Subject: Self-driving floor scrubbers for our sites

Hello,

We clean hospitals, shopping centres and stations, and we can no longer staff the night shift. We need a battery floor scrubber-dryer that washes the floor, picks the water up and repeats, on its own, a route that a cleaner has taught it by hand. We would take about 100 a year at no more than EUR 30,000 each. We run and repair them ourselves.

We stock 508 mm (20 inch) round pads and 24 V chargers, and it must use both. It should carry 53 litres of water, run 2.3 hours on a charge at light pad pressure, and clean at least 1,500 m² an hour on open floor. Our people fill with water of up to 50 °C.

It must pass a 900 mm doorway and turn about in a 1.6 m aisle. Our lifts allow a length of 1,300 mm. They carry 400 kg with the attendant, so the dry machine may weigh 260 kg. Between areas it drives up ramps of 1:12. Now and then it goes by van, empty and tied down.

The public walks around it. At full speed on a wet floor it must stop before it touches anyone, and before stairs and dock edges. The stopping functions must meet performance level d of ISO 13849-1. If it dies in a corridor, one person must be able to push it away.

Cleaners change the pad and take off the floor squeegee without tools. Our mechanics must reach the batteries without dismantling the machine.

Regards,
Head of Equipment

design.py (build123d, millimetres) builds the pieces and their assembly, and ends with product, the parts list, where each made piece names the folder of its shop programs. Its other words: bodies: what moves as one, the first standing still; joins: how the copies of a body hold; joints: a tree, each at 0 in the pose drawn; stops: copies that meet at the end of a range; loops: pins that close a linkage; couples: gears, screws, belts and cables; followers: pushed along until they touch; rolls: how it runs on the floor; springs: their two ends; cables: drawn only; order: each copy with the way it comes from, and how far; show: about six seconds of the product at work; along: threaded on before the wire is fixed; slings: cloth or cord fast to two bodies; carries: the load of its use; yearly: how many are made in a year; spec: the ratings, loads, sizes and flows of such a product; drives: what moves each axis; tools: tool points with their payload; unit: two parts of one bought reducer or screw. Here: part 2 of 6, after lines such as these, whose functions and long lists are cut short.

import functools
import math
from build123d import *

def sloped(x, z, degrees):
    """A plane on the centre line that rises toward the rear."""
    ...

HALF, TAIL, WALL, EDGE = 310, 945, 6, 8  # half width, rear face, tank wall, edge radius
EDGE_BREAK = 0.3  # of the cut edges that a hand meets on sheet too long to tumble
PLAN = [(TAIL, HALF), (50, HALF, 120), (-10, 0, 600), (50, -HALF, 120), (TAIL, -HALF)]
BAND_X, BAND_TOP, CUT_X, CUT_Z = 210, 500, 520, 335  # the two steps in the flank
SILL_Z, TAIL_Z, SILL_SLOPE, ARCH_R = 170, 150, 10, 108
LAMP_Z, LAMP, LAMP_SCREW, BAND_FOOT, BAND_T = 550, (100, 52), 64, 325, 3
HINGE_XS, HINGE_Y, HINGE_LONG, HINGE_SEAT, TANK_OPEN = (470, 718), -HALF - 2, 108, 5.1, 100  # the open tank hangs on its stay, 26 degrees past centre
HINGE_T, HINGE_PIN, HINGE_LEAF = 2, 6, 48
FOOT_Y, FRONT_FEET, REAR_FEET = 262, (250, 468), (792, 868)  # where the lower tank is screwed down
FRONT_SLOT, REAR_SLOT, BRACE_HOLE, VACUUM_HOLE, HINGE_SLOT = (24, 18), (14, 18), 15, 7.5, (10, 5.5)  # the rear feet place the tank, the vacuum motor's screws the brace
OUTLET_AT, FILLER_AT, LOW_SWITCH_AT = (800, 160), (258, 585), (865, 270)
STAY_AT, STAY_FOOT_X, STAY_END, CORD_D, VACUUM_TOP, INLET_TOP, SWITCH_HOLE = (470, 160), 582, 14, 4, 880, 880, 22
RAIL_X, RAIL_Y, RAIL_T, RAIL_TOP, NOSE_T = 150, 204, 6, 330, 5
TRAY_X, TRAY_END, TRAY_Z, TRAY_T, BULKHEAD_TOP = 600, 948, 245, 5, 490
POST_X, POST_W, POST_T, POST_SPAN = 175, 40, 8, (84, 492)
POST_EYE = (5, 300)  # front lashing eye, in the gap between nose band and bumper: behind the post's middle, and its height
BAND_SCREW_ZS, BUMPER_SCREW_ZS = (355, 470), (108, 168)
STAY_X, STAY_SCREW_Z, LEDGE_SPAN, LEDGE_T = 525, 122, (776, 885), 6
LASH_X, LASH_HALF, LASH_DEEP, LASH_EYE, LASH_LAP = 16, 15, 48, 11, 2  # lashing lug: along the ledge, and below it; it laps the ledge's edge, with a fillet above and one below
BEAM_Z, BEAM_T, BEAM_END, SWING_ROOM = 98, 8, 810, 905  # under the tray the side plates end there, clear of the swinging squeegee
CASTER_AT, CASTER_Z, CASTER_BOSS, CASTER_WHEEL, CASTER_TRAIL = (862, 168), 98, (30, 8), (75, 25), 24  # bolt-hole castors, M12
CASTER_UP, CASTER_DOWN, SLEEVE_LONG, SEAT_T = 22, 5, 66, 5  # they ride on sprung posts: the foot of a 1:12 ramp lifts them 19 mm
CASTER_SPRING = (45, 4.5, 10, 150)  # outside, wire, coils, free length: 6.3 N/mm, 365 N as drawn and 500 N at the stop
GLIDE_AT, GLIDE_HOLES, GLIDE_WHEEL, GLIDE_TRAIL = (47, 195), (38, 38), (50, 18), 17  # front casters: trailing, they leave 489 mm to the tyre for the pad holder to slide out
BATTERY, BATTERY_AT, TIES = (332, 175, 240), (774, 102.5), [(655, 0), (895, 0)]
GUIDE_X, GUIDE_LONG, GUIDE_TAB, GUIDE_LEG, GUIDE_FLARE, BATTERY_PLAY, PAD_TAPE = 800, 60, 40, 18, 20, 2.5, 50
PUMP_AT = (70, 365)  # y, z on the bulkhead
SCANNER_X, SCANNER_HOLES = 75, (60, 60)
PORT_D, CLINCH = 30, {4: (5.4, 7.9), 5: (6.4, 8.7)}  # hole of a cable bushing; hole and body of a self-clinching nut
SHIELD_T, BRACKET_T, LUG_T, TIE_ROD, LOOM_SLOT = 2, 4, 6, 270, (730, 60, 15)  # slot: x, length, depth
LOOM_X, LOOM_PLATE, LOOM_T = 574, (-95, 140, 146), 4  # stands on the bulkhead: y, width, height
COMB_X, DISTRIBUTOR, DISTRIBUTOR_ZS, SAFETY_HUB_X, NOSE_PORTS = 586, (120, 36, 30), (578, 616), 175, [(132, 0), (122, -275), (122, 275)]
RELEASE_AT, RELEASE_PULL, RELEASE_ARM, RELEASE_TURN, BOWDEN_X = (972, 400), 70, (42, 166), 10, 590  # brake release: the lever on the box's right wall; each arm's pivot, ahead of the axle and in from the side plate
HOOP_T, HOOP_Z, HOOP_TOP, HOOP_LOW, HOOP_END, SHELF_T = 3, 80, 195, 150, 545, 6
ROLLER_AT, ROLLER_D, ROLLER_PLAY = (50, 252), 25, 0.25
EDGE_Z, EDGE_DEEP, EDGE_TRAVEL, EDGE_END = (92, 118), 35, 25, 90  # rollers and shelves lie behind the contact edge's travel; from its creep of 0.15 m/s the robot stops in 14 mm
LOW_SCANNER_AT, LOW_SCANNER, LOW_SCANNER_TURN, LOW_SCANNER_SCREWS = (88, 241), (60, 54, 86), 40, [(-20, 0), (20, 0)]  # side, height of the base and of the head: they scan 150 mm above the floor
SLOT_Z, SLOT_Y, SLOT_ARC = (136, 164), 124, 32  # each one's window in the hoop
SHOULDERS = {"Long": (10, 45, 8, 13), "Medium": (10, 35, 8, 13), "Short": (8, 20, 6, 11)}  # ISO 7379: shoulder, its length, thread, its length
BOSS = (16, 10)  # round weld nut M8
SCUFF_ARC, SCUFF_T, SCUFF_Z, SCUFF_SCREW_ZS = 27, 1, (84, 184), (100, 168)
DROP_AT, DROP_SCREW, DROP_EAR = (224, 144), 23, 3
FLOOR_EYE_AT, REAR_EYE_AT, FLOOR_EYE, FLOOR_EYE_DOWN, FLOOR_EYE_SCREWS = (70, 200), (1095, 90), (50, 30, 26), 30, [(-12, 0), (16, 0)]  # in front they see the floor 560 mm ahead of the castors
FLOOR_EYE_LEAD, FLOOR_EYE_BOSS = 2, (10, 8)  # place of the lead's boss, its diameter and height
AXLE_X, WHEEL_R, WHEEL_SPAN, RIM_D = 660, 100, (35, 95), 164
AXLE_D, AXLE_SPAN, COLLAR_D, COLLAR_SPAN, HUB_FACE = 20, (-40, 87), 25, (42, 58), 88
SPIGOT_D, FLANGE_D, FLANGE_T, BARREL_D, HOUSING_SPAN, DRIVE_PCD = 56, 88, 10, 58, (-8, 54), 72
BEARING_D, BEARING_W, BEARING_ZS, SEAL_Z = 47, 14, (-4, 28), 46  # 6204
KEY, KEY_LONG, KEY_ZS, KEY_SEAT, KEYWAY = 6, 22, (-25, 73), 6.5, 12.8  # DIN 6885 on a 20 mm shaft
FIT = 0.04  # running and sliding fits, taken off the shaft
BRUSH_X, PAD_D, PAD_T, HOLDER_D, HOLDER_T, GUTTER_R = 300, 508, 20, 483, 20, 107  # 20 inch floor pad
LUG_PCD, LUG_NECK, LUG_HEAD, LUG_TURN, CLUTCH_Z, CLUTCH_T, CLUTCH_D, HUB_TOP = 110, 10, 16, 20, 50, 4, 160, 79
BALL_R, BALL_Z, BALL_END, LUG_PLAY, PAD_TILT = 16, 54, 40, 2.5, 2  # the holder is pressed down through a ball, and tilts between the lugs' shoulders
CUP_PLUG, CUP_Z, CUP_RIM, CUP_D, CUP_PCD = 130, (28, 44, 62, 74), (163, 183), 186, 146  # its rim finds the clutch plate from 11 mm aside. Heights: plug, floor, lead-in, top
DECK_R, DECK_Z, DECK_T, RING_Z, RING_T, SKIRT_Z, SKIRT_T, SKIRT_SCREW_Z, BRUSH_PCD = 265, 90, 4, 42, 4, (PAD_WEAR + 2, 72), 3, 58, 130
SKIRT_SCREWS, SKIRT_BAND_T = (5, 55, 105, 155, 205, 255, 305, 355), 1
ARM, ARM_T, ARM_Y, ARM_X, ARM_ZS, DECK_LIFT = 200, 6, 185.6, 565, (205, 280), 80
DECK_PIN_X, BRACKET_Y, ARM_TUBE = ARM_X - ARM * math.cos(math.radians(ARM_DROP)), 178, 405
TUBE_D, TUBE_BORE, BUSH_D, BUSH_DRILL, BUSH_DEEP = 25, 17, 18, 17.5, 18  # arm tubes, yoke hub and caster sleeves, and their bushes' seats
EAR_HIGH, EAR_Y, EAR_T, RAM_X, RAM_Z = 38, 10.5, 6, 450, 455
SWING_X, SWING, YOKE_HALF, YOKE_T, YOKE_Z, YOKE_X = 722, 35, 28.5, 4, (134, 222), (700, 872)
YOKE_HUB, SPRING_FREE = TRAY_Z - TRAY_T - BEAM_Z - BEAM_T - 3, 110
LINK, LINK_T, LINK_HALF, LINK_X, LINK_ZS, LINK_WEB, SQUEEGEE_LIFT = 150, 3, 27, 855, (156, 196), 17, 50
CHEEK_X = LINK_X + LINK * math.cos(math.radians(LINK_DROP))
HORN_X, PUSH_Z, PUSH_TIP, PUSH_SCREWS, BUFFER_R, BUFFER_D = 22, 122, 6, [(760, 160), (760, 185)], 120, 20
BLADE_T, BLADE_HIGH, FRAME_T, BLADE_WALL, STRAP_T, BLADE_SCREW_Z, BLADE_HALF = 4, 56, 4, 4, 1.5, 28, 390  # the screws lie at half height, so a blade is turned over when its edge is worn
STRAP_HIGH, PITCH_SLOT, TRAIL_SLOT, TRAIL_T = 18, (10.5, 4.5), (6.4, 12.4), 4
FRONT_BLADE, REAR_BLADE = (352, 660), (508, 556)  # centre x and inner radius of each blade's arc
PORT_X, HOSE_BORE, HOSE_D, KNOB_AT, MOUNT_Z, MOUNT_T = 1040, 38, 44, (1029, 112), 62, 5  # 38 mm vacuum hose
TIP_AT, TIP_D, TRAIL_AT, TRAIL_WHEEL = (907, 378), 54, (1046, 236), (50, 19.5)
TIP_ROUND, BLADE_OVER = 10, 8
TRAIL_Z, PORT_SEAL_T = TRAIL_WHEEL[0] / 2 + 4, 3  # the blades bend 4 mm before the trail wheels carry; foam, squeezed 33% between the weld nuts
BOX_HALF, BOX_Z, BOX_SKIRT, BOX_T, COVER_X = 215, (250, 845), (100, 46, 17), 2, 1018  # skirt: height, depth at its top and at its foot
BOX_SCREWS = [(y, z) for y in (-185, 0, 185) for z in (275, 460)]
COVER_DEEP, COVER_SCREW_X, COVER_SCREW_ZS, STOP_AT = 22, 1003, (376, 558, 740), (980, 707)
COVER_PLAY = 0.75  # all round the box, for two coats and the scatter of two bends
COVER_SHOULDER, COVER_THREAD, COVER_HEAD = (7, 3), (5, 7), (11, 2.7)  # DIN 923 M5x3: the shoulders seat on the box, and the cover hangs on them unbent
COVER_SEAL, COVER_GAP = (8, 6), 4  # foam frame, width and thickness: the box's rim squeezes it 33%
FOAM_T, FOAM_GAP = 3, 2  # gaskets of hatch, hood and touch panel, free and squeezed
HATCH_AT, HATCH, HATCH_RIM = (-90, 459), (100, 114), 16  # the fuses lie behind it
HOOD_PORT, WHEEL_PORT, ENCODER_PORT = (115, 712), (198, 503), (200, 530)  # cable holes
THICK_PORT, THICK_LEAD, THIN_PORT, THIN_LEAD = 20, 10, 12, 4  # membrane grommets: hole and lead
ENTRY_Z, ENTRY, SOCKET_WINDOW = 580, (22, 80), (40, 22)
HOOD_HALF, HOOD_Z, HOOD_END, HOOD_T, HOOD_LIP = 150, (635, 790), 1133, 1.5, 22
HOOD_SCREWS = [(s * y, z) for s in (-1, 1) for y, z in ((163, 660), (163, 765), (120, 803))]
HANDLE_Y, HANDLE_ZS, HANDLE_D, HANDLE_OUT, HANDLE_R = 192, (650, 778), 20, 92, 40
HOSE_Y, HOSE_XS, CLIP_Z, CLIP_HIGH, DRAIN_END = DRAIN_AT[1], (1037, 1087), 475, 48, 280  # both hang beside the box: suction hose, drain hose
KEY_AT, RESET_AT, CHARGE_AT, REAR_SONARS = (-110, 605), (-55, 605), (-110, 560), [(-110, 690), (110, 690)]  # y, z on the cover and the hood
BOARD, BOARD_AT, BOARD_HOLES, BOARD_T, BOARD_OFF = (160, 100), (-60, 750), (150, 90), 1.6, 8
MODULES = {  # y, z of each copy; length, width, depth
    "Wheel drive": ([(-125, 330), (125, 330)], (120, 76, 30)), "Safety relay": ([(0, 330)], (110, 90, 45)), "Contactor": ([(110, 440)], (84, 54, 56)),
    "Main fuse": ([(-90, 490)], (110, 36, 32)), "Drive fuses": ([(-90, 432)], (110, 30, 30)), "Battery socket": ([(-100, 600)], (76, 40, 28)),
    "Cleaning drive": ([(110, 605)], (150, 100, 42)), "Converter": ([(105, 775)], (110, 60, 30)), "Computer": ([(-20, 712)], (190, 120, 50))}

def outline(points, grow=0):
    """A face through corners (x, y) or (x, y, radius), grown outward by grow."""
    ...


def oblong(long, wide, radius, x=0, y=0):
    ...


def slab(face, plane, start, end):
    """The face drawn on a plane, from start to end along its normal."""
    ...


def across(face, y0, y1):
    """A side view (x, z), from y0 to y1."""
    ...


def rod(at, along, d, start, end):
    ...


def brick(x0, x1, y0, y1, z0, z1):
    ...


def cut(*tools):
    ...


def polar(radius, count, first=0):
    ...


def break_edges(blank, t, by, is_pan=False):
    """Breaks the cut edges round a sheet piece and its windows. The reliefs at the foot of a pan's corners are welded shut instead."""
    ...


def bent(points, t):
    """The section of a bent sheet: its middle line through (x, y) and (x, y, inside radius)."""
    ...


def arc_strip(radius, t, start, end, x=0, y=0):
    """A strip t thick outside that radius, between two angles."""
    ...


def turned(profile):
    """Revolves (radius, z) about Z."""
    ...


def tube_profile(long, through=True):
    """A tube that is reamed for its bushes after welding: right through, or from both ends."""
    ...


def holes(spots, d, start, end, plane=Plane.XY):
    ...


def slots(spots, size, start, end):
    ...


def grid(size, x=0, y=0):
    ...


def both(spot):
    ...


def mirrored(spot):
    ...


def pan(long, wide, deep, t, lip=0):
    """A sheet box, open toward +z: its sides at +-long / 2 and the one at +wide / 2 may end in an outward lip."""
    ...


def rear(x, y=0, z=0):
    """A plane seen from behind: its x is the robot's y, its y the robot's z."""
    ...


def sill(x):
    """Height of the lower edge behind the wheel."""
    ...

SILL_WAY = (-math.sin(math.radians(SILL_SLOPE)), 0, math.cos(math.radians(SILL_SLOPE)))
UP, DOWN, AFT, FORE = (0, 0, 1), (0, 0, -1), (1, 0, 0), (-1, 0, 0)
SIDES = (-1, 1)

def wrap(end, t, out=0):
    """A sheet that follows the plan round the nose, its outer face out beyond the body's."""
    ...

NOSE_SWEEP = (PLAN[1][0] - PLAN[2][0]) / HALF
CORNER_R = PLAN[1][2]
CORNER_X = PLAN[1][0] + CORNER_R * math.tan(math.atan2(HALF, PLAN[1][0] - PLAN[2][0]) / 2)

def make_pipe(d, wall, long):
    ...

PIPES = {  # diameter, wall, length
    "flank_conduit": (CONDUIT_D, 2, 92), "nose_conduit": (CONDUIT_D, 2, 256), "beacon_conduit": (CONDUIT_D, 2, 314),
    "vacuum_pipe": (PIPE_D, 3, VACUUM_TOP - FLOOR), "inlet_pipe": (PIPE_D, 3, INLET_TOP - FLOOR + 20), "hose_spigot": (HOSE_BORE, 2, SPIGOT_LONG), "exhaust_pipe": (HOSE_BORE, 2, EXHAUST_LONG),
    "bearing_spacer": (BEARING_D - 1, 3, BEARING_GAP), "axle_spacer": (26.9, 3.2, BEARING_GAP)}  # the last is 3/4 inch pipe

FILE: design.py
# ---- Chassis

def make_side_plate(edge_break=EDGE_BREAK):
    with BuildPart() as part:
        with BuildSketch():
            add(outline([(RAIL_X, RAIL_TOP), (RAIL_X, 300, 6), (250, 240, 40), (497, 240, 20), (497, 135, 20), (605, 45, 30), (715, 45, 30), (775, BEAM_Z, 20), (BEAM_END, BEAM_Z, 20),
                         (SWING_ROOM, 134, 12), (SWING_ROOM, TRAY_Z - TRAY_T - 2, 15), (TRAY_END, TRAY_Z - TRAY_T - 2, 2),
                         (TRAY_END, BULKHEAD_TOP), (915, BULKHEAD_TOP, 10), (850, RAIL_TOP, 25), (690, RAIL_TOP, 25), (618, BULKHEAD_TOP, 10), (570, BULKHEAD_TOP, 6), (535, RAIL_TOP, 12)]))
            add([outline(oblong(170, 46, 20, 745, 283)), outline(oblong(170, 36, 17, 385, 285))], mode=Mode.SUBTRACT)
        extrude(amount=RAIL_T)
        holes([(AXLE_X, WHEEL_R)], SPIGOT_D + 0.4, 0, RAIL_T)
        holes([(AXLE_X + x, WHEEL_R + z) for x, z in polar(DRIVE_PCD / 2, 4, 45)], 6.6, 0, RAIL_T)
        holes([(ARM_X, z) for z in ARM_ZS], 16, 0, RAIL_T)
        holes([OUTLET_AT, LOW_SWITCH_AT], 36, 0, RAIL_T)
        holes([(BOWDEN_X, WHEEL_R)], PORT_D, 0, RAIL_T)
        break_edges(part.part, RAIL_T, edge_break)
    return part.part


BULKHEAD_FRONT = Plane((TRAY_X, 0, 0), x_dir=(0, 1, 0), z_dir=FORE)
PUMP_SCREWS = [(PUMP_AT[0] + u, PUMP_AT[1]) for u in (-32, 32)]
DISTRIBUTOR_SCREWS = [(s * (DISTRIBUTOR[0] / 2 - 6), 0) for s in SIDES]
LOOM_SCREWS = [(LOOM_PLATE[0] + y, z) for z in DISTRIBUTOR_ZS for y, _ in DISTRIBUTOR_SCREWS]
SAFETY_HUB_SCREWS = [(SAFETY_HUB_X, y) for y, _ in DISTRIBUTOR_SCREWS]
GUIDES = [Pos(GUIDE_X, y + s * (BATTERY[1] / 2 + BATTERY_PLAY), TRAY_Z) * Rot(0, 0, 90 - 90 * s) for _, y in both(BATTERY_AT) for s in SIDES]


def make_tray():
    half = TRAY_T / 2
    with BuildPart() as part:
        add(across(bent([(TRAY_X - 28, BULKHEAD_TOP - half), (TRAY_X + half, BULKHEAD_TOP - half, TRAY_T), (TRAY_X + half, TRAY_Z - half, TRAY_T),
                         (TRAY_END - half, TRAY_Z - half, TRAY_T), (TRAY_END - half, BULKHEAD_TOP)], TRAY_T), -RAIL_Y, RAIL_Y))
        holes([(SWING_X, 0)], 16, TRAY_Z - TRAY_T, TRAY_Z)
        holes(TIES, 9, TRAY_Z - TRAY_T, TRAY_Z)
        holes([(STAY_FOOT_X, STAY_AT[1]), (COMB_X, 0)], 5, BULKHEAD_TOP - TRAY_T, BULKHEAD_TOP)
        holes(PUMP_SCREWS, 4, 0, TRAY_T, rear(TRAY_X))
        holes(BOX_SCREWS, 5, -TRAY_T, 0, rear(TRAY_END))
        cut(*[at * slab(outline(oblong(GUIDE_TAB, BRACKET_T, 0, 0, BRACKET_T / 2), 0.15), Plane.XY, -TRAY_T, 0) for at in GUIDES])
        for s in SIDES:  # windows save weight and drain the tray
            cut(slab(outline(oblong(230, 90, 20, BATTERY_AT[0], s * BATTERY_AT[1])), Plane.XY, TRAY_Z - TRAY_T, TRAY_Z))
            cut(slab(outline(oblong(LOOM_SLOT[1], 2 * LOOM_SLOT[2], 6, LOOM_SLOT[0], s * RAIL_Y)), Plane.XY, TRAY_Z - TRAY_T, TRAY_Z))
            cut(slab(outline(oblong(130, 130, 20, s * 95, 370)), rear(TRAY_END), -TRAY_T, 0))
    return part.part


def make_nose_plate(edge_break=EDGE_BREAK):
    edge = HALF - BAND_T
    with BuildPart() as part:
        with BuildSketch():
            add(outline([(CUT_X - 27, HALF, 12), *PLAN[1:4], (CUT_X - 27, -HALF, 12), (CUT_X - 27, -RAIL_Y + 5), (203, -RAIL_Y + 5, 30), (203, RAIL_Y - 5, 30), (CUT_X - 27, RAIL_Y - 5)], -BAND_T))
            with Locations(*both((POST_X, edge))):
                Rectangle(POST_W + 0.4, 2 * POST_T, mode=Mode.SUBTRACT)
        extrude(amount=NOSE_T)
        slots([(x, s * FOOT_Y) for x in FRONT_FEET for s in SIDES], FRONT_SLOT, 0, NOSE_T)
        holes(grid(SCANNER_HOLES, SCANNER_X), 5.5, 0, NOSE_T)
        holes(NOSE_PORTS, PORT_D, 0, NOSE_T)
        holes(SAFETY_HUB_SCREWS, 4, 0, NOSE_T)
        for x, y in both(FLOOR_EYE_AT):
            holes([(x + u, y) for u, _ in FLOOR_EYE_SCREWS], 4.5, 0, NOSE_T)
            holes([(x + FLOOR_EYE_LEAD, y)], FLOOR_EYE_BOSS[0] + 1, 0, NOSE_T)
        break_edges(part.part, NOSE_T, edge_break)
    return part.part


def make_loom_plate():
    y, wide, high = LOOM_PLATE
    with BuildPart() as part:
        extrude(outline([(y - wide / 2, BULKHEAD_TOP), (y + wide / 2, BULKHEAD_TOP), (y + wide / 2, BULKHEAD_TOP + high, 8), (y - wide / 2, BULKHEAD_TOP + high, 8)]), LOOM_T)
        holes(LOOM_SCREWS, 4, 0, LOOM_T)
    return part.part


def make_splash_shield(edge_break=EDGE_BREAK):
    with BuildPart() as part:
        extrude(outline([(-290, HOOP_TOP - 5, 10), (290, HOOP_TOP - 5, 10), (290, RAIL_TOP), (-290, RAIL_TOP)]), SHIELD_T)
        break_edges(part.part, SHIELD_T, edge_break)
    return part.part


def make_post(edge_break=EDGE_BREAK):
    with BuildPart() as part:
        extrude(outline(oblong(POST_W, POST_SPAN[1] - POST_SPAN[0], 5, 0, sum(POST_SPAN) / 2)), POST_T)
        holes([(0, z) for z in BAND_SCREW_ZS], 5, 0, POST_T)
        holes([(0, z) for z in BUMPER_SCREW_ZS], 8, 0, POST_T)
        holes([POST_EYE], LASH_EYE, 0, POST_T)
        break_edges(part.part, POST_T, edge_break)
    return part.part


def make_guard_stay():
    out, half = HALF - HOOP_T - RAIL_Y - RAIL_T, BRACKET_T / 2
    with BuildPart() as part:
        add(slab(bent([(0, SILL_Z - half), (out - half, SILL_Z - half, BRACKET_T), (out - half, STAY_SCREW_Z - 16)], BRACKET_T), Plane.YZ, -20, 20))
        cut(rod((0, out, STAY_SCREW_Z), (0, 1, 0), 9, -BRACKET_T, 0))
    return part.part


LEDGE_LONG = (LEDGE_SPAN[1] - LEDGE_SPAN[0]) / SILL_WAY[2]
LEDGE_SEAT = sloped(LEDGE_SPAN[0], sill(LEDGE_SPAN[0]), SILL_SLOPE)
LEDGE_WIDE = 2 * (FOOT_Y - RAIL_Y - RAIL_T) - 18


def make_ledge():
    with BuildPart() as part:
        extrude(outline([(0, 0), (LEDGE_LONG, 0), (LEDGE_LONG, LEDGE_WIDE, 12), (0, LEDGE_WIDE, 5)]), LEDGE_T)
        slots([((x - LEDGE_SPAN[0]) / SILL_WAY[2], FOOT_Y - RAIL_Y - RAIL_T) for x in REAR_FEET], REAR_SLOT, 0, LEDGE_T)
    return part.part


def make_lashing_lug():
    """Welded to the ledge, so that a strap pulls on the chassis and not on the tank."""
    with BuildPart() as part:
        extrude(outline([(-LASH_HALF, -LASH_DEEP), (LASH_HALF, -LASH_DEEP), (LASH_HALF, LASH_LAP), (-LASH_HALF, LASH_LAP)]), LUG_T)
        holes([(0, LASH_HALF - LASH_DEEP)], LASH_EYE, 0, LUG_T)
    return part.part


BUFFER_ANGLE = math.radians(SWING) + math.asin((YOKE_HALF + YOKE_T + BUFFER_D / 2) / BUFFER_R)
BUFFERS = both((SWING_X + BUFFER_R * math.cos(BUFFER_ANGLE), BUFFER_R * math.sin(BUFFER_ANGLE)))


def make_caster_beam():
    half = [(702, 30, 15), (750, 110, 20), (760, RAIL_Y), (BEAM_END, RAIL_Y)]
    with BuildPart() as part:
        extrude(outline(half + [(p[0], -p[1], *p[2:]) for p in half[::-1]]), BEAM_T)
        holes([(SWING_X, 0)], 16, 0, BEAM_T)
        holes(BUFFERS, 8, 0, BEAM_T)
    return part.part


POST_Z = CASTER_Z + CASTER_BOSS[1]
SLEEVE_Z = POST_Z + CASTER_UP + 1  # the bushes' flanges, 1 thick, are the stops
SEAT_Z, POST_GRIP = SLEEVE_Z + SLEEVE_LONG - SEAT_T, CASTER_UP + SLEEVE_LONG + 2 + CASTER_DOWN
POST_D, POST_STUD, POST_TIP, TOMMY_D, TOMMY_Z = 16, 12, 10, 5, POST_GRIP + 5.5


def make_caster_bracket():
    half, high, mid = 32.5, TRAY_Z - TRAY_T - SEAT_Z, SEAT_T / 2
    with BuildPart() as part:
        add(across(bent([(-half, high), (-half, mid, SEAT_T), (half, mid, SEAT_T), (half, high)], SEAT_T), 0, RAIL_Y - CASTER_AT[1]))
        add(rod((0, 0, 0), UP, 48, 0, SEAT_T))
        holes([(0, 0)], TUBE_D + 0.3, 0, SEAT_T)
    return part.part


def make_caster_sleeve():
    with BuildPart() as part:
        turned(tube_profile(SLEEVE_LONG))
    return part.part


def make_caster_post():
    shank, top, groove = (POST_D - FIT) / 2, POST_GRIP + POST_TIP, POST_GRIP + GROOVE_W[12]
    with BuildPart() as part:
        turned([(0, -POST_STUD), (5, -POST_STUD), (6, 1 - POST_STUD), (6, -3), (4.75, -3), (4.75, 0), (shank, 0), (shank, POST_GRIP), (6, POST_GRIP), (6, groove), (shank, groove),
                (shank, top - 0.8), (shank - 0.8, top), (0, top)])
        holes([(0, TOMMY_Z)], TOMMY_D, -10, 10, Plane.YZ)  # for a bar, to screw it into the castor
    return part.part


def make_caster_spring():
    return make_pipe(*CASTER_SPRING[:2], SEAT_Z - CASTER_Z)


def make_ear():
    with BuildPart() as part:
        extrude(outline([(-22, 0), (22, 0), (13, EAR_HIGH + 13, 12), (-13, EAR_HIGH + 13, 12)]), EAR_T)
        holes([(0, EAR_HIGH)], 10, 0, EAR_T)
    return part.part


def stop_face(out, t, foot=0):
    """The section of a strip t thick, its middle that far behind a battery stop's face: upright, then flared."""
    flare = math.radians(GUIDE_FLARE)
    knee = GUIDE_LEG + (BRACKET_T / 2 - out) * math.tan(flare / 2)
    return bent([(out, foot), (out, knee, 2 * BRACKET_T - out - t / 2), (out + knee * math.sin(flare), knee * (1 + math.cos(flare)))], t)


def make_battery_stop():
    """Its face toward the battery lies at y = 0 and flares out above. Its tab is welded into the tray from below."""
    with BuildPart() as part:
        add(slab(stop_face(BRACKET_T / 2, BRACKET_T), Plane.YZ, -GUIDE_LONG / 2, GUIDE_LONG / 2))
        add(brick(-GUIDE_TAB / 2, GUIDE_TAB / 2, 0, BRACKET_T, 1 - TRAY_T, 0))
    return part.part


def make_battery_pad():
    """Foam tape on a stop's face, which takes up the case's tolerance."""
    with BuildPart() as part:
        add(slab(stop_face(-FOAM_T / 2, FOAM_T, 3), Plane.YZ, -PAD_TAPE / 2, PAD_TAPE / 2))
    return part.part


def make_battery_bar():
    with BuildPart() as part:
        add(slab(bent([(-39, 15), (-39, BOX_T / 2, BOX_T), (39, BOX_T / 2, BOX_T), (39, 15)], BOX_T), Plane.YZ, TIES[0][0] - 25, TIES[1][0] + 25))
        holes(TIES, 9, 0, BOX_T)
    return part.part


# ---- Bumper

def corner(side, angle, z, out=0):
    """A point on a front corner's outer face, and the way it looks."""
    way = Vector(-math.sin(math.radians(angle)), side * math.cos(math.radians(angle)), 0)
    return Vector(CORNER_X, side * (HALF - CORNER_R), z) + way * (CORNER_R + out), way


LOW_SCANNERS = [Pos(x, y, HOOP_Z) * Rot(0, 0, 180 - math.copysign(LOW_SCANNER_TURN, y)) for x, y in both(LOW_SCANNER_AT)]
LOW_SCANNER_HOLES = [tuple((at * Pos(*spot)).position)[:2] for at in LOW_SCANNERS for spot in LOW_SCANNER_SCREWS]


def make_hoop(edge_break=EDGE_BREAK):
    with BuildPart() as part:
        add(slab(wrap(HOOP_END, HOOP_T), Plane.XY, HOOP_Z, HOOP_TOP))
        add(across(outline([(-20, HOOP_Z), (HOOP_END, HOOP_Z, 10), (HOOP_END, HOOP_LOW, 10), (300, HOOP_LOW, 20), (255, HOOP_TOP, 20), (-20, HOOP_TOP)]), -400, 400), mode=Mode.INTERSECT)
        holes([*[(POST_X, z) for z in BUMPER_SCREW_ZS], (STAY_X, STAY_SCREW_Z), DROP_AT], 9, -400, 400, Plane.XZ)
        holes([(DROP_AT[0], DROP_AT[1] + v) for v in (-DROP_SCREW, DROP_SCREW)], 3, -400, 400, Plane.XZ)
        cut(*[rod(*corner(s, SCUFF_ARC / 2, z), 3, -5, 1) for s in SIDES for z in SCUFF_SCREW_ZS])
        cut(rod((0, 0, sum(EDGE_Z) / 2), AFT, 9, -5, 10))  # lead of the contact edge
        for s in SIDES:
            end, _ = corner(s, SLOT_ARC, 0, 10)
            start = [(PLAN[2][0] + SLOT_Y * NOSE_SWEEP + k, s * (SLOT_Y - k * NOSE_SWEEP)) for k in (-20, 20)]  # square to the sheet
            cut(slab(outline([*start, (CORNER_X, s * (HALF - CORNER_R)), (end.X, end.Y), (start[0][0], end.Y)]), Plane.XY, *SLOT_Z))
        break_edges(part.part, HOOP_T, edge_break)
    return part.part


def make_scuff_plate():
    with BuildPart() as part:
        add(slab(arc_strip(CORNER_R, SCUFF_T, -SCUFF_ARC / 2, SCUFF_ARC / 2), Plane.XY, *SCUFF_Z))
        holes([(0, z) for z in SCUFF_SCREW_ZS], 3.4, 100, 130, Plane.YZ)
    return part.part


def make_shelf():
    with BuildPart() as part:
        with BuildSketch():
            add(outline([(0, 167), (74, 167, 10), (132, 236, 10), (132, 330), (0, 330)]))
            add(outline(PLAN), mode=Mode.INTERSECT)
            add(outline(oblong(50, 50, 6, *GLIDE_AT)))
            with Locations(ROLLER_AT):
                Circle(ROLLER_D / 2 - 1.5)
        extrude(amount=SHELF_T)
        holes(grid(GLIDE_HOLES, *GLIDE_AT), 5, 0, SHELF_T)
        holes(LOW_SCANNER_HOLES[2:], 5.5, 0, SHELF_T)
        holes([ROLLER_AT], 9, 0, SHELF_T)
    return part.part


ROLLER_LONG = SHOULDERS["Medium"][1] - 2 * ROLLER_PLAY
ROLLERS = {  # outer profile (radius, z), bore
    "bumper_roller": ([(ROLLER_D / 2 - 2, 0), (ROLLER_D / 2, 2), (ROLLER_D / 2, ROLLER_LONG - 2), (ROLLER_D / 2 - 2, ROLLER_LONG)], 10.2),
    "tip_roller": ([(TIP_D / 2 - 2, 0), (TIP_D / 2, 2), (TIP_D / 2, 31), (TIP_D / 2 - 2, 33), (10, 33), (10, ROLLER_LONG)], 10.2),
    "trail_wheel": ([(TRAIL_WHEEL[0] / 2 - 3, 0), (TRAIL_WHEEL[0] / 2, 3), (TRAIL_WHEEL[0] / 2, TRAIL_WHEEL[1] - 4), (TRAIL_WHEEL[0] / 2 - 3, TRAIL_WHEEL[1] - 1), (8, TRAIL_WHEEL[1] - 1), (8, TRAIL_WHEEL[1])], 8.2)}


def make_roller(profile, bore):
    with BuildPart() as part:
        turned([(bore / 2, 0), *profile, (bore / 2, profile[-1][1])])
    return part.part


def make_bumper_roller():
    return make_roller(*ROLLERS["bumper_roller"])


def make_tip_roller():
    return make_roller(*ROLLERS["tip_roller"])


def make_trail_wheel():
    return make_roller(*ROLLERS["trail_wheel"])


# ---- Wheel drives

RING_GROOVE = (49.5, BEARING_ZS[1] + BEARING_W, 1.85)  # DIN 472, 47 mm bore
CLIP_GROOVE = (19, BEARING_ZS[0] - 1.5, 1.5)  # DIN 471, 20 mm shaft
LIP_D = 41


def make_axle_housing():
    low, high = HOUSING_SPAN
    spigot, (groove_d, groove_z, groove_w) = SPIGOT_D / 2 - FIT / 2, RING_GROOVE
    with BuildPart() as part:
        turned([(LIP_D / 2, low), (spigot - 0.8, low), (spigot, low + 0.8), (spigot, 0), (FLANGE_D / 2, 0), (FLANGE_D / 2, FLANGE_T - 1), (FLANGE_D / 2 - 1, FLANGE_T), (BARREL_D / 2, FLANGE_T),
                (BARREL_D / 2, high - 1), (BARREL_D / 2 - 1, high), (BEARING_D / 2 + 0.8, high), (BEARING_D / 2, high - 0.8), (BEARING_D / 2, BEARING_ZS[0]), (LIP_D / 2, BEARING_ZS[0])])
        holes([(0, 0)], groove_d, groove_z, groove_z + groove_w)
        holes(polar(DRIVE_PCD / 2, 4, 45), 6.6, 0, FLANGE_T)
    return part.part


def make_bearing_spacer():
    return make_pipe(*PIPES["bearing_spacer"])


def make_axle_spacer():
    return make_pipe(*PIPES["axle_spacer"])


def key_slot(z, start, end, wide=KEY):
    return slab(outline(oblong(wide, KEY_LONG, wide / 2, 0, z)), Plane.YZ, start, end)


AXLE_TAP, AXLE_DRILL = 18, 24


def make_axle():
    (low, high), seat, slip = AXLE_SPAN, AXLE_D / 2, (AXLE_D - FIT) / 2
    groove_d, groove_z, groove_w = CLIP_GROOVE
    with BuildPart() as part:
        turned([(0, low), (slip - 1, low), (slip, low + 1), (slip, groove_z), (groove_d / 2, groove_z), (groove_d / 2, groove_z + groove_w), (seat, groove_z + groove_w), (seat, COLLAR_SPAN[0]),
                (COLLAR_D / 2 - 0.5, COLLAR_SPAN[0]), (COLLAR_D / 2, COLLAR_SPAN[0] + 0.5), (COLLAR_D / 2, COLLAR_SPAN[1] - 0.5), (COLLAR_D / 2 - 0.5, COLLAR_SPAN[1]), (slip, COLLAR_SPAN[1]),
                (slip, high - 1), (slip - 1, high), (4, high), (4, high - AXLE_TAP), (3.4, high - AXLE_TAP), (3.4, high - AXLE_DRILL), (0, high - AXLE_DRILL - 1.2)])
        cut(*[key_slot(z, KEY_SEAT, AXLE_D) for z in KEY_ZS])
    return part.part


WHEEL_ROOM, DISH_D = 144, (120, 146)


def make_wheel_disc():
    low, high = WHEEL_SPAN
    with BuildPart() as part:
        turned([(WHEEL_ROOM / 2, low), (RIM_D / 2, low), (RIM_D / 2, high), (DISH_D[1] / 2, high), (DISH_D[0] / 2, HUB_FACE), (AXLE_D / 2, HUB_FACE),
                (AXLE_D / 2, COLLAR_SPAN[1] + 0.6), (AXLE_D / 2 + 0.6, COLLAR_SPAN[1]), (WHEEL_ROOM / 2, COLLAR_SPAN[1])])
        cut(brick(0, KEYWAY, -KEY / 2, KEY / 2, low, high))
    return part.part


def make_tyre():
    low, high = WHEEL_SPAN
    with BuildPart() as part:
        turned([(RIM_D / 2, low), (WHEEL_R, low, 10), (WHEEL_R, high, 10), (RIM_D / 2, high)])
    return part.part


# ---- Scrub deck: about the brush axis, on the floor

DECK_TOP, HOLDER_TOP = DECK_Z + DECK_T, PAD_T + HOLDER_T


def make_deck_plate():
    with BuildPart() as part:
        with BuildSketch():
            Circle(DECK_R)
        extrude(amount=DECK_T)
        holes([(0, 0)], 62.4, 0, DECK_T)
        holes(polar(BRUSH_PCD / 2, 4, 45), 9, 0, DECK_T)
        holes([(0, GUTTER_R)], 12, 0, DECK_T)
    return part.part


def skirt_holes(d):
    cut(*[rod((0, 0, SKIRT_SCREW_Z), (math.cos(math.radians(a)), math.sin(math.radians(a)), 0), d, DECK_R - 10, DECK_R + 10) for a in SKIRT_SCREWS])


def make_deck_ring():
    with BuildPart() as part:
        add(slab(arc_strip(DECK_R - RING_T, RING_T, 0.1, 359.9), Plane.XY, RING_Z, DECK_Z))
        skirt_holes(4)
    return part.part


def make_skirt():
    with BuildPart() as part:
        add(slab(arc_strip(DECK_R, SKIRT_T, 0.1, 359.9), Plane.XY, *SKIRT_Z))
        skirt_holes(4.5)
    return part.part


def make_skirt_band(edge_break=EDGE_BREAK):
    with BuildPart() as part:
        add(slab(arc_strip(DECK_R + SKIRT_T, SKIRT_BAND_T, 1, 359), Plane.XY, SKIRT_SCREW_Z - 10, SKIRT_SCREW_Z + 10))
        skirt_holes(4.5)
        break_edges(part.part, SKIRT_BAND_T, edge_break)
    return part.part


def make_deck_bracket():
    pins = [z - DECK_LIFT / 2 - DECK_TOP for z in ARM_ZS]
    with BuildPart() as part:
        extrude(outline([(-55, 0), (55, 0), (18, pins[1] + 17, 17), (-18, pins[1] + 17, 17)]), ARM_T)
        holes([(0, z) for z in pins], 12, 0, ARM_T)
    return part.part


def make_arm():
    with BuildPart() as part:
        extrude(outline([(20, -20, 19), (20, 20, 19), (-ARM - 16, 16, 15), (-ARM - 16, -16, 15)]), ARM_T)
        holes([(0, 0)], TUBE_D + 0.3, 0, ARM_T)
        holes([(-ARM, 0)], 14, 0, ARM_T)
    return part.part


def make_arm_tube():
    with BuildPart() as part:
        turned(tube_profile(ARM_TUBE, through=False))
    return part.part


HUB_D, HUB_PILOT = 44, 32


def make_brush_hub():
    top = HUB_TOP - CLUTCH_Z
    with BuildPart() as part:
        turned([(AXLE_D / 2, 0), (HUB_PILOT / 2 - 0.6, 0), (HUB_PILOT / 2 - 0.1, 0.5), (HUB_PILOT / 2 - 0.1, CLUTCH_T), (HUB_D / 2, CLUTCH_T), (HUB_D / 2, top - 1), (HUB_D / 2 - 1, top), (AXLE_D / 2 + 0.6, top), (AXLE_D / 2, top - 0.6)])
        cut(brick(0, KEYWAY, -KEY / 2, KEY / 2, 0, top))
    return part.part

def make_clutch_plate():
    """Three keyholes. The outer flank of each is a spring finger, 3 wide and 75 long, whose pip holds the lug at the driving end."""
    r, slot, finger, slit, root, tip = LUG_PCD / 2, LUG_NECK + 0.8, 3, 3, -62, 8
    flank_r = r + slot / 2
    with BuildPart() as part:
        with BuildSketch():
            Circle(CLUTCH_D / 2)
            Circle(HUB_PILOT / 2, mode=Mode.SUBTRACT)
            for k in range(3):
                turn = Rot(0, 0, 120 * k)
                spot = lambda radius, angle: Rot(0, 0, 120 * k + angle) * Pos(radius, 0)
                add([turn * arc_strip(*strip) for strip in ((r - slot / 2, slot, 0, LUG_TURN), (flank_r - slit, slit, root, tip), (flank_r + finger, slit, root, LUG_TURN), (r, slot / 2 + finger + slit, tip, LUG_TURN))], mode=Mode.SUBTRACT)
                with Locations(spot(r, 0)):
                    Circle(slot / 2 - 0.05, mode=Mode.SUBTRACT)
                with Locations(spot(r, LUG_TURN)):
                    Circle(LUG_HEAD / 2 + 1.5, mode=Mode.SUBTRACT)
                with Locations(spot(flank_r + 0.6, 4)):
                    Circle(1.8)
        extrude(amount=CLUTCH_T)
    return part.part


LUG_THREAD, LUG_FLATS, LUG_COLLAR = 15, 13, CLUTCH_Z - LUG_PLAY - CUP_Z[1]
LUG_NECK_TOP = LUG_COLLAR + CLUTCH_T + 2 * LUG_PLAY
LUG_TOP, LUG_TAPER = LUG_NECK_TOP + 7, (3.5, 4.5)


def make_drive_lug():
    with BuildPart() as part:
        turned([(0, -LUG_THREAD), (3, -LUG_THREAD), (4, 1 - LUG_THREAD), (4, -3), (3, -3), (3, 0), (10, 0), (10, LUG_COLLAR), (LUG_NECK / 2, LUG_COLLAR), (LUG_NECK / 2, LUG_NECK_TOP),
                (LUG_HEAD / 2, LUG_NECK_TOP), (LUG_HEAD / 2, LUG_TOP - LUG_TAPER[1]), (LUG_HEAD / 2 - LUG_TAPER[0], LUG_TOP), (0, LUG_TOP)])
        cut(*[brick(-10, 10, s * (LUG_FLATS / 2 + 2) - 2, s * (LUG_FLATS / 2 + 2) + 2, LUG_NECK_TOP - 0.2, LUG_TOP) for s in SIDES])
    return part.part


BALL_STUD, BALL_KEY, BALL_SOCKET, BALL_DRILL = 16, 6, 5, 6.5


def ball_radius(z):
    return math.sqrt(BALL_R ** 2 - (BALL_Z - z) ** 2)


def make_ball_bolt():
    """Holds the hub on its shaft; its head is the ball."""
    top = CLUTCH_Z + BALL_STUD
    with BuildPart() as part:
        with BuildSketch(Plane.XZ):
            with BuildLine():
                Polyline((ball_radius(CLUTCH_Z), CLUTCH_Z), (3, CLUTCH_Z), (3, CLUTCH_Z + 3), (4, CLUTCH_Z + 3), (4, top - 1), (3, top), (0, top),
                         (0, BALL_END + BALL_DRILL + 1.1), (BALL_KEY / 2, BALL_END + BALL_DRILL), (BALL_KEY / 2, BALL_END), (ball_radius(BALL_END), BALL_END))
                RadiusArc((ball_radius(BALL_END), BALL_END), (ball_radius(CLUTCH_Z), CLUTCH_Z), -BALL_R)
            make_face()
        revolve(axis=Axis.Z)
        socket(BALL_END + BALL_SOCKET, BALL_KEY + 0.1, BALL_SOCKET)
    return part.part


SEAT_APEX = BALL_Z - BALL_R * math.sqrt(2)  # of the 90 degree cone that the ball lies in
CUP_OUTSIDE = [(CUP_PLUG / 2 - 1.1, CUP_Z[0]), (CUP_PLUG / 2 - 0.1, CUP_Z[0] + 1), (CUP_PLUG / 2 - 0.1, HOLDER_TOP), (CUP_D / 2, HOLDER_TOP), (CUP_D / 2, CUP_Z[3])]
CUP_INSIDE = [(CUP_RIM[1] / 2, CUP_Z[3]), (CUP_RIM[0] / 2, CUP_Z[2]), (CUP_RIM[0] / 2, CUP_Z[1]), (CUP_Z[1] - SEAT_APEX, CUP_Z[1]), (6, SEAT_APEX + 6)]
CUP_SCREWS = polar(CUP_PCD / 2, 6, 30)


def make_guide_cup():
    with BuildPart() as part:
        turned([(6, CUP_Z[0]), *CUP_OUTSIDE, *CUP_INSIDE])
        holes(polar(LUG_PCD / 2, 3), 8, *CUP_Z[:2])
        holes(CUP_SCREWS, 5.5, HOLDER_TOP, CUP_Z[1])
    return part.part


GUTTER_W, GUTTER_DEEP, UNDERCUT, WEEP_D = 20, 10, (6, 7), 8  # the water is flung into the undercut, where the lip keeps it: at 230 rpm the weeps pass 9 L/min
UNDERCUT_R = GUTTER_R + GUTTER_W / 2 + UNDERCUT[0]
WEEPS = polar(UNDERCUT_R - (WEEP_D + 1) / 2, 12, 15)


def make_pad_holder():
    with BuildPart() as part:
        with BuildSketch():
            Circle(HOLDER_D / 2)
        extrude(amount=HOLDER_T)
        with BuildSketch(Plane.XY.offset(HOLDER_T)):
            Circle(GUTTER_R + GUTTER_W / 2)
            Circle(GUTTER_R - GUTTER_W / 2, mode=Mode.SUBTRACT)
        extrude(amount=-GUTTER_DEEP, mode=Mode.SUBTRACT)
        with BuildSketch(Plane.XY.offset(HOLDER_T - GUTTER_DEEP)):
            Circle(UNDERCUT_R)
            Circle(GUTTER_R, mode=Mode.SUBTRACT)
        extrude(amount=UNDERCUT[1], mode=Mode.SUBTRACT)
        holes(WEEPS, WEEP_D, 0, HOLDER_T - GUTTER_DEEP)
        holes(CUP_SCREWS, 5, 0, HOLDER_T)
        holes([(0, 0)], CUP_PLUG, 0, HOLDER_T)
    return part.part


# ---- Pins with a DIN 6799 clip at each end: diameter, grip, groove

CLIPS = {5: (11, 0.7), 6: (12, 0.7), 8: (16, 1), 9: (18.5, 1.1), 12: (23, 1.3)}  # groove: outside, thickness
PIN_PLAY, PIN_TIP, GROOVE_W = 0.4, 4, {5: 0.8, 6: 0.8, 8: 1.1, 9: 1.5, 12: 1.5}  # the play lies under each clip
PINS = {name: (d, span + 2 * PIN_PLAY, groove) for name, d, span, groove in (
    ("hinge_pin", HINGE_PIN, HINGE_LONG, 5), ("link_pin", 8, 2 * (YOKE_HALF + YOKE_T), 6), ("actuator_pin", 10, 2 * (EAR_Y + EAR_T), 8),
    ("deck_pin", 12, ARM_Y + ARM_T - BRACKET_Y, 9), ("swing_pin", 16, TRAY_Z - BEAM_Z, 12), ("arm_shaft", 16, 2 * (RAIL_Y + RAIL_T), 12))}


def make_pin(d, grip, groove):
    shank, wide = (d - FIT) / 2, GROOVE_W[groove]
    end = [(shank, 0), (groove / 2, 0), (groove / 2, -wide), (shank, -wide), (shank, 0.8 - PIN_TIP), (shank - 0.8, -PIN_TIP), (0, -PIN_TIP)]
    with BuildPart() as part:
        turned(end[::-1] + [(r, grip - z) for r, z in end])
    return part.part


def make_hinge_pin():
    return make_pin(*PINS["hinge_pin"])


def make_link_pin():
    return make_pin(*PINS["link_pin"])


def make_actuator_pin():
    return make_pin(*PINS["actuator_pin"])


def make_deck_pin():
    return make_pin(*PINS["deck_pin"])


def make_swing_pin():
    return make_pin(*PINS["swing_pin"])


def make_arm_shaft():
    return make_pin(*PINS["arm_shaft"])


# ---- Squeegee

def make_yoke_side():
    low, top = YOKE_Z
    with BuildPart() as part:
        extrude(outline([(YOKE_X[0], top, 2), (YOKE_X[0], 175, 10), (745, low, 15), (YOKE_X[1], low, 12), (YOKE_X[1], top, 2)]), YOKE_T)
        holes([(LINK_X, z) for z in LINK_ZS], 8, 0, YOKE_T)
        holes(PUSH_SCREWS, 5.5, 0, YOKE_T)
    return part.part


def make_yoke_top():
    with BuildPart() as part:
        extrude(outline(oblong(YOKE_X[1] - YOKE_X[0] - 4, 2 * YOKE_HALF, 0, sum(YOKE_X) / 2)), YOKE_T)
        holes([(SWING_X, 0)], TUBE_D + 0.3, 0, YOKE_T)
    return part.part


def make_yoke_hub():
    with BuildPart() as part:
        turned(tube_profile(YOKE_HUB))
    return part.part


def make_link():
    half, web = LINK_HALF - LINK_T / 2, LINK_T / 2 - LINK_WEB
    with BuildPart() as part:
        add(slab(bent([(-half, 10), (-half, web, LINK_T), (half, web, LINK_T), (half, 10)], LINK_T), Plane.YZ, -10, LINK + 10))
        add(across(outline([(-10, -10, 9.5), (16, -10), (16, -20), (LINK - 16, -20), (LINK - 16, -10), (LINK + 10, -10, 9.5), (LINK + 10, 10, 9.5), (-10, 10, 9.5)]), -50, 50), mode=Mode.INTERSECT)
        holes([(0, 0), (LINK, 0)], 10, -50, 50, Plane.XZ)
    return part.part


def make_horn():
    with BuildPart() as part:
        extrude(outline([(-19, 0), (-12, -27, 5), (12, -27, 5), (19, 0)]), LUG_T)
    return part.part


def make_cheek():
    pins, foot = [z - SQUEEGEE_LIFT / 2 for z in LINK_ZS], MOUNT_Z + MOUNT_T
    with BuildPart() as part:
        extrude(outline([(1018, foot), (1060, foot), (1024, foot + 24, 20), (CHEEK_X + 16, pins[1] + 13, 12), (CHEEK_X - 13, pins[1] + 13, 12), (CHEEK_X - 13, pins[0] - 30, 12)]), YOKE_T)
        holes([(CHEEK_X, pins[0])], 8, 0, YOKE_T)
        cut(slab(outline(oblong(*PITCH_SLOT, PITCH_SLOT[1] / 2, CHEEK_X, pins[1])), Plane.XY, 0, YOKE_T))
    return part.part


PITCH_PIN_TAP, PITCH_PIN_DRILL, HOOK_GROOVE = 8, 11, (7, 2.5)


def make_pitch_pin():
    """The upper link's pin, clamped between the cheeks. The spring's hook lies in its groove."""
    shank, edge = (8 - FIT) / 2, YOKE_HALF - HOOK_GROOVE[1] / 2
    end = [(0, PITCH_PIN_DRILL + 0.6), (1.65, PITCH_PIN_DRILL), (1.65, PITCH_PIN_TAP), (2, PITCH_PIN_TAP), (2, 0), (shank - 0.4, 0), (shank, 0.4), (shank, edge), (HOOK_GROOVE[0] / 2, edge)]
    with BuildPart() as part:
        turned(end + [(r, 2 * YOKE_HALF - z) for r, z in end[::-1]])
    return part.part


MOUNT = [(1013, 40, 40), (1002, 138, 8), (1046, 138, 8), (1066, 40, 40), (1066, -40, 40), (1046, -138, 8), (1002, -138, 8), (1013, -40, 40)]
FRAME_TOP = BLADE_HIGH + FRAME_T


def make_mount_plate():
    with BuildPart() as part:
        extrude(outline(MOUNT), MOUNT_T)
        holes([(PORT_X, 0)], HOSE_BORE - 4, 0, MOUNT_T)
        for x, y in both(KNOB_AT):  # open slots: a snagged squeegee pulls out
            cut(slab(outline(oblong(60, 9, 4.5, x + 25.5, y)), Plane.XY, 0, MOUNT_T))
    return part.part


def make_port_gasket():
    with BuildPart() as part:
        with BuildSketch():
            add(outline(MOUNT))
            add(outline(oblong(200, 2 * KNOB_AT[1] - 2 * BOSS[0], 0, PORT_X)), mode=Mode.INTERSECT)
        extrude(amount=PORT_SEAL_T)
        holes([(PORT_X, 0)], HOSE_BORE - 4, 0, PORT_SEAL_T)
    return part.part


def blade_arc(blade):
    return math.degrees(math.asin(BLADE_HALF / (blade[1] + BLADE_T / 2)))


def blade_screws(blade):
    """Seven directions from the centre of the blade's arc."""
    return [Vector(1, 0, 0).rotate(Axis.Z, (blade_arc(blade) - 2) * k / 3) for k in range(-3, 4)]


def blade_layer(blade, out, t, low, high, hole):
    """One rolled strip of a blade's stack, about the centre of its arc: the rubber at out = 0, and shorter steel on both sides of it."""
    arc = blade_arc(blade) - math.degrees(BLADE_OVER / blade[1]) * bool(out)
    add(slab(arc_strip(blade[1] + out, t, -arc, arc), Plane.XY, low, high))
    cut(*[rod((0, 0, BLADE_SCREW_Z), way, hole, blade[1] - 10, blade[1] + 14) for way in blade_screws(blade)])


def make_front_wall(edge_break=EDGE_BREAK):
    with BuildPart() as part:
        blade_layer(FRONT_BLADE, BLADE_T, BLADE_WALL, BLADE_SCREW_Z - STRAP_HIGH / 2, BLADE_HIGH, 4)
        break_edges(part.part, BLADE_WALL, edge_break)
    return part.part


def make_rear_wall(edge_break=EDGE_BREAK):
    with BuildPart() as part:
        blade_layer(REAR_BLADE, -BLADE_WALL, BLADE_WALL, BLADE_SCREW_Z - STRAP_HIGH / 2, BLADE_HIGH, 4)
        break_edges(part.part, BLADE_WALL, edge_break)
    return part.part


def make_front_blade():
    with BuildPart() as part:
        blade_layer(FRONT_BLADE, 0, BLADE_T, 0, BLADE_HIGH, 4.5)
        cut(*[slab(arc_strip(FRONT_BLADE[1] - 2, 10, a - 0.4, a + 0.4), Plane.XY, z, z + 9) for a in range(-28, 29, 8) for z in (0, BLADE_HIGH - 9)])  # notches let the water in
    return part.part


def make_rear_blade():
    with BuildPart() as part:
        blade_layer(REAR_BLADE, 0, BLADE_T, 0, BLADE_HIGH, 4.5)
    return part.part


def make_front_strap(edge_break=EDGE_BREAK):
    with BuildPart() as part:
        blade_layer(FRONT_BLADE, -STRAP_T, STRAP_T, BLADE_SCREW_Z - STRAP_HIGH / 2, BLADE_SCREW_Z + STRAP_HIGH / 2, 4.5)
        break_edges(part.part, STRAP_T, edge_break)
    return part.part


def make_rear_strap(edge_break=EDGE_BREAK):
    with BuildPart() as part:
        blade_layer(REAR_BLADE, BLADE_T, STRAP_T, BLADE_SCREW_Z - STRAP_HIGH / 2, BLADE_SCREW_Z + STRAP_HIGH / 2, 4.5)
        break_edges(part.part, STRAP_T, edge_break)
    return part.part


def make_squeegee_plate(edge_break=EDGE_BREAK):
    with BuildPart() as part:
        with BuildSketch() as plan:
            with Locations((REAR_BLADE[0], 0)):
                Circle(REAR_BLADE[1] + BLADE_T + 2)
            with Locations(*both((TRAIL_AT[0] - 10, TRAIL_AT[1] - 8))):
                RectangleRounded(70, 26, 8)
            with Locations((FRONT_BLADE[0], 0)):
                Circle(FRONT_BLADE[1] - 2, mode=Mode.SUBTRACT)
            add(outline(oblong(400, 2 * BLADE_HALF + 10, 0, 1000)), mode=Mode.INTERSECT)
            fillet(plan.vertices().filter_by(lambda v: abs(v.Y) > BLADE_HALF), TIP_ROUND)
        extrude(amount=FRAME_T)
        holes([(PORT_X, 0)], HOSE_BORE - 4, 0, FRAME_T)
        holes(both(KNOB_AT), BOSS[0] + 0.3, 0, FRAME_T)
        holes(both(TIP_AT), 9, 0, FRAME_T)
        break_edges(part.part, FRAME_T, edge_break)
    return part.part


def make_trail_lug():
    high = BLADE_HIGH - TRAIL_Z
    with BuildPart() as part:
        extrude(outline([(-18, high), (-11, -14, 10), (11, -14, 10), (18, high)]), TRAIL_T)
        cut(slab(outline(oblong(*TRAIL_SLOT, TRAIL_SLOT[0] / 2)), Plane.XY, 0, TRAIL_T))
    return part.part


# ---- Rear box and console

BOX_MID, HOOD_MID = sum(BOX_Z) / 2, sum(HOOD_Z) / 2
BOX_PLANE = rear(TRAY_END, 0, BOX_MID)
HOOD_PLANE = Plane((HOOD_END, 0, HOOD_MID), x_dir=(0, -1, 0), z_dir=FORE)
RELEASE_PLANE = Plane((RELEASE_AT[0], BOX_HALF, RELEASE_AT[1]), x_dir=AFT, z_dir=(0, 1, 0))
EAR, RELEASE_SCREWS, RELEASE_LEAD = 4, [(0, 26), (0, 54)], (0, 40)


def module_screws(name):
    spots, size = MODULES[name]
    return [(y + s * (size[0] / 2 - 6), z) for y, z in spots for s in SIDES]


BOX_MODULES = [name for name in MODULES if name != "Computer"]
BOX_STUDS = [spot for name in BOX_MODULES for spot in module_screws(name)]


def make_rear_box(edge_break=EDGE_BREAK):
    """Its four corners are welded shut: they are drawn as bent"""
    wall, (drop, top, foot), low = Plane((0, -BOX_MID, 0)), BOX_SKIRT, BOX_Z[0] - BOX_MID
    with BuildPart() as part:
        pan(2 * BOX_HALF, BOX_Z[1] - BOX_Z[0], COVER_X - BOX_T - COVER_GAP - TRAY_END, BOX_T)
        for x in (-BOX_HALF, BOX_HALF - BOX_T):
            add(slab(outline([(low, 2 * BOX_T + 1), (low, top), (low - drop, foot, 5), (low - drop, 2 * BOX_T + 1, 3)]), Plane.YZ, x, x + BOX_T))
        for spots, d in ((BOX_SCREWS, 5.5), (mirrored(WHEEL_PORT), THICK_PORT), (mirrored(ENCODER_PORT), THIN_PORT), (BOX_STUDS, 4), (grid(BOARD_HOLES, *BOARD_AT), 4.2)):
            holes(spots, d, 0, BOX_T, wall)
        cut(*[slab(outline(oblong(*size, 3, *spot)), wall, 0, BOX_T) for size, spot in ((ENTRY, (0, ENTRY_Z)), (SOCKET_WINDOW, MODULES["Battery socket"][0][0]))])
        holes([(z - BOX_MID, COVER_SCREW_X - TRAY_END) for z in COVER_SCREW_ZS], CLINCH[5][0], -300, 300, Plane.YZ)
        holes([(STOP_AT[1] - BOX_MID, STOP_AT[0] - TRAY_END)], 22.3, -300, 300, Plane.YZ)  # 22 mm panel hole
        for spots, d in ((RELEASE_SCREWS, CLINCH[4][0]), ([RELEASE_LEAD], 7)):
            holes([(RELEASE_AT[1] - v - BOX_MID, RELEASE_AT[0] - TRAY_END) for _, v in spots], d, 0, 300, Plane.YZ)
        break_edges(part.part, BOX_T, edge_break, is_pan=True)
    return part.part


CLIP_SCREWS = [(HOSE_Y + u, CLIP_Z) for u in (52, 77)]
HATCH_SCREWS = grid((HATCH[0] + HATCH_RIM, HATCH[1] + HATCH_RIM))
HATCH_HOLES = [(HATCH_AT[0] + y, HATCH_AT[1] + z) for y, z in HATCH_SCREWS]
COVER_NUTS = HATCH_HOLES + module_screws("Computer") + HOOD_SCREWS + CLIP_SCREWS
COVER_FRAME, COVER_HALF = Plane((COVER_X, 0, BOX_MID), x_dir=(0, -1, 0), z_dir=FORE), BOX_HALF + COVER_PLAY + BOX_T


def make_rear_cover(edge_break=EDGE_BREAK):
    """A lid that reaches over the box's rim on all four sides. Its corners are welded shut: they are drawn as bent"""
    with BuildPart() as part:
        pan(2 * COVER_HALF, BOX_Z[1] - BOX_Z[0] + 2 * (COVER_PLAY + BOX_T), COVER_DEEP, BOX_T)
        holes([(z - BOX_MID, COVER_X - COVER_SCREW_X) for z in COVER_SCREW_ZS], COVER_SHOULDER[0] + 0.5, -300, 300, Plane.YZ)
        for spots, d in ((COVER_NUTS, CLINCH[4][0]), ([HOOD_PORT], PORT_D), ([(s * HANDLE_Y, z) for s in SIDES for z in HANDLE_ZS], 9), ([KEY_AT, RESET_AT, CHARGE_AT], 22.3)):
            holes([(-y, z - BOX_MID) for y, z in spots], d, 0, BOX_T)
        cut(slab(outline(oblong(*HATCH, 10, -HATCH_AT[0], HATCH_AT[1] - BOX_MID)), Plane.XY, 0, BOX_T))
        break_edges(part.part, BOX_T, edge_break, is_pan=True)
    return part.part


def make_cover_gasket():
    rim = oblong(2 * BOX_HALF, BOX_Z[1] - BOX_Z[0], 0)
    with BuildPart() as part:
        extrude(outline(rim), COVER_SEAL[1])
        cut(slab(outline(rim, -COVER_SEAL[0]), Plane.XY, 0, COVER_SEAL[1]))
    return part.part


def hatch_plate(t):
    add(slab(outline(oblong(HATCH[0] + 2 * HATCH_RIM, HATCH[1] + 2 * HATCH_RIM, HATCH_RIM / 2)), Plane.XY, 0, t))
    holes(HATCH_SCREWS, 4.5, 0, t)


def make_fuse_hatch():
    with BuildPart() as part:
        hatch_plate(BOX_T)
    return part.part


def make_hatch_gasket():
    with BuildPart() as part:
        hatch_plate(FOAM_T)
        cut(slab(outline(oblong(*HATCH, 10)), Plane.XY, 0, FOAM_T))
    return part.part


REAR_EYE = Pos(*REAR_EYE_AT, HOOD_Z[0]) * Rot(0, 0, 180)
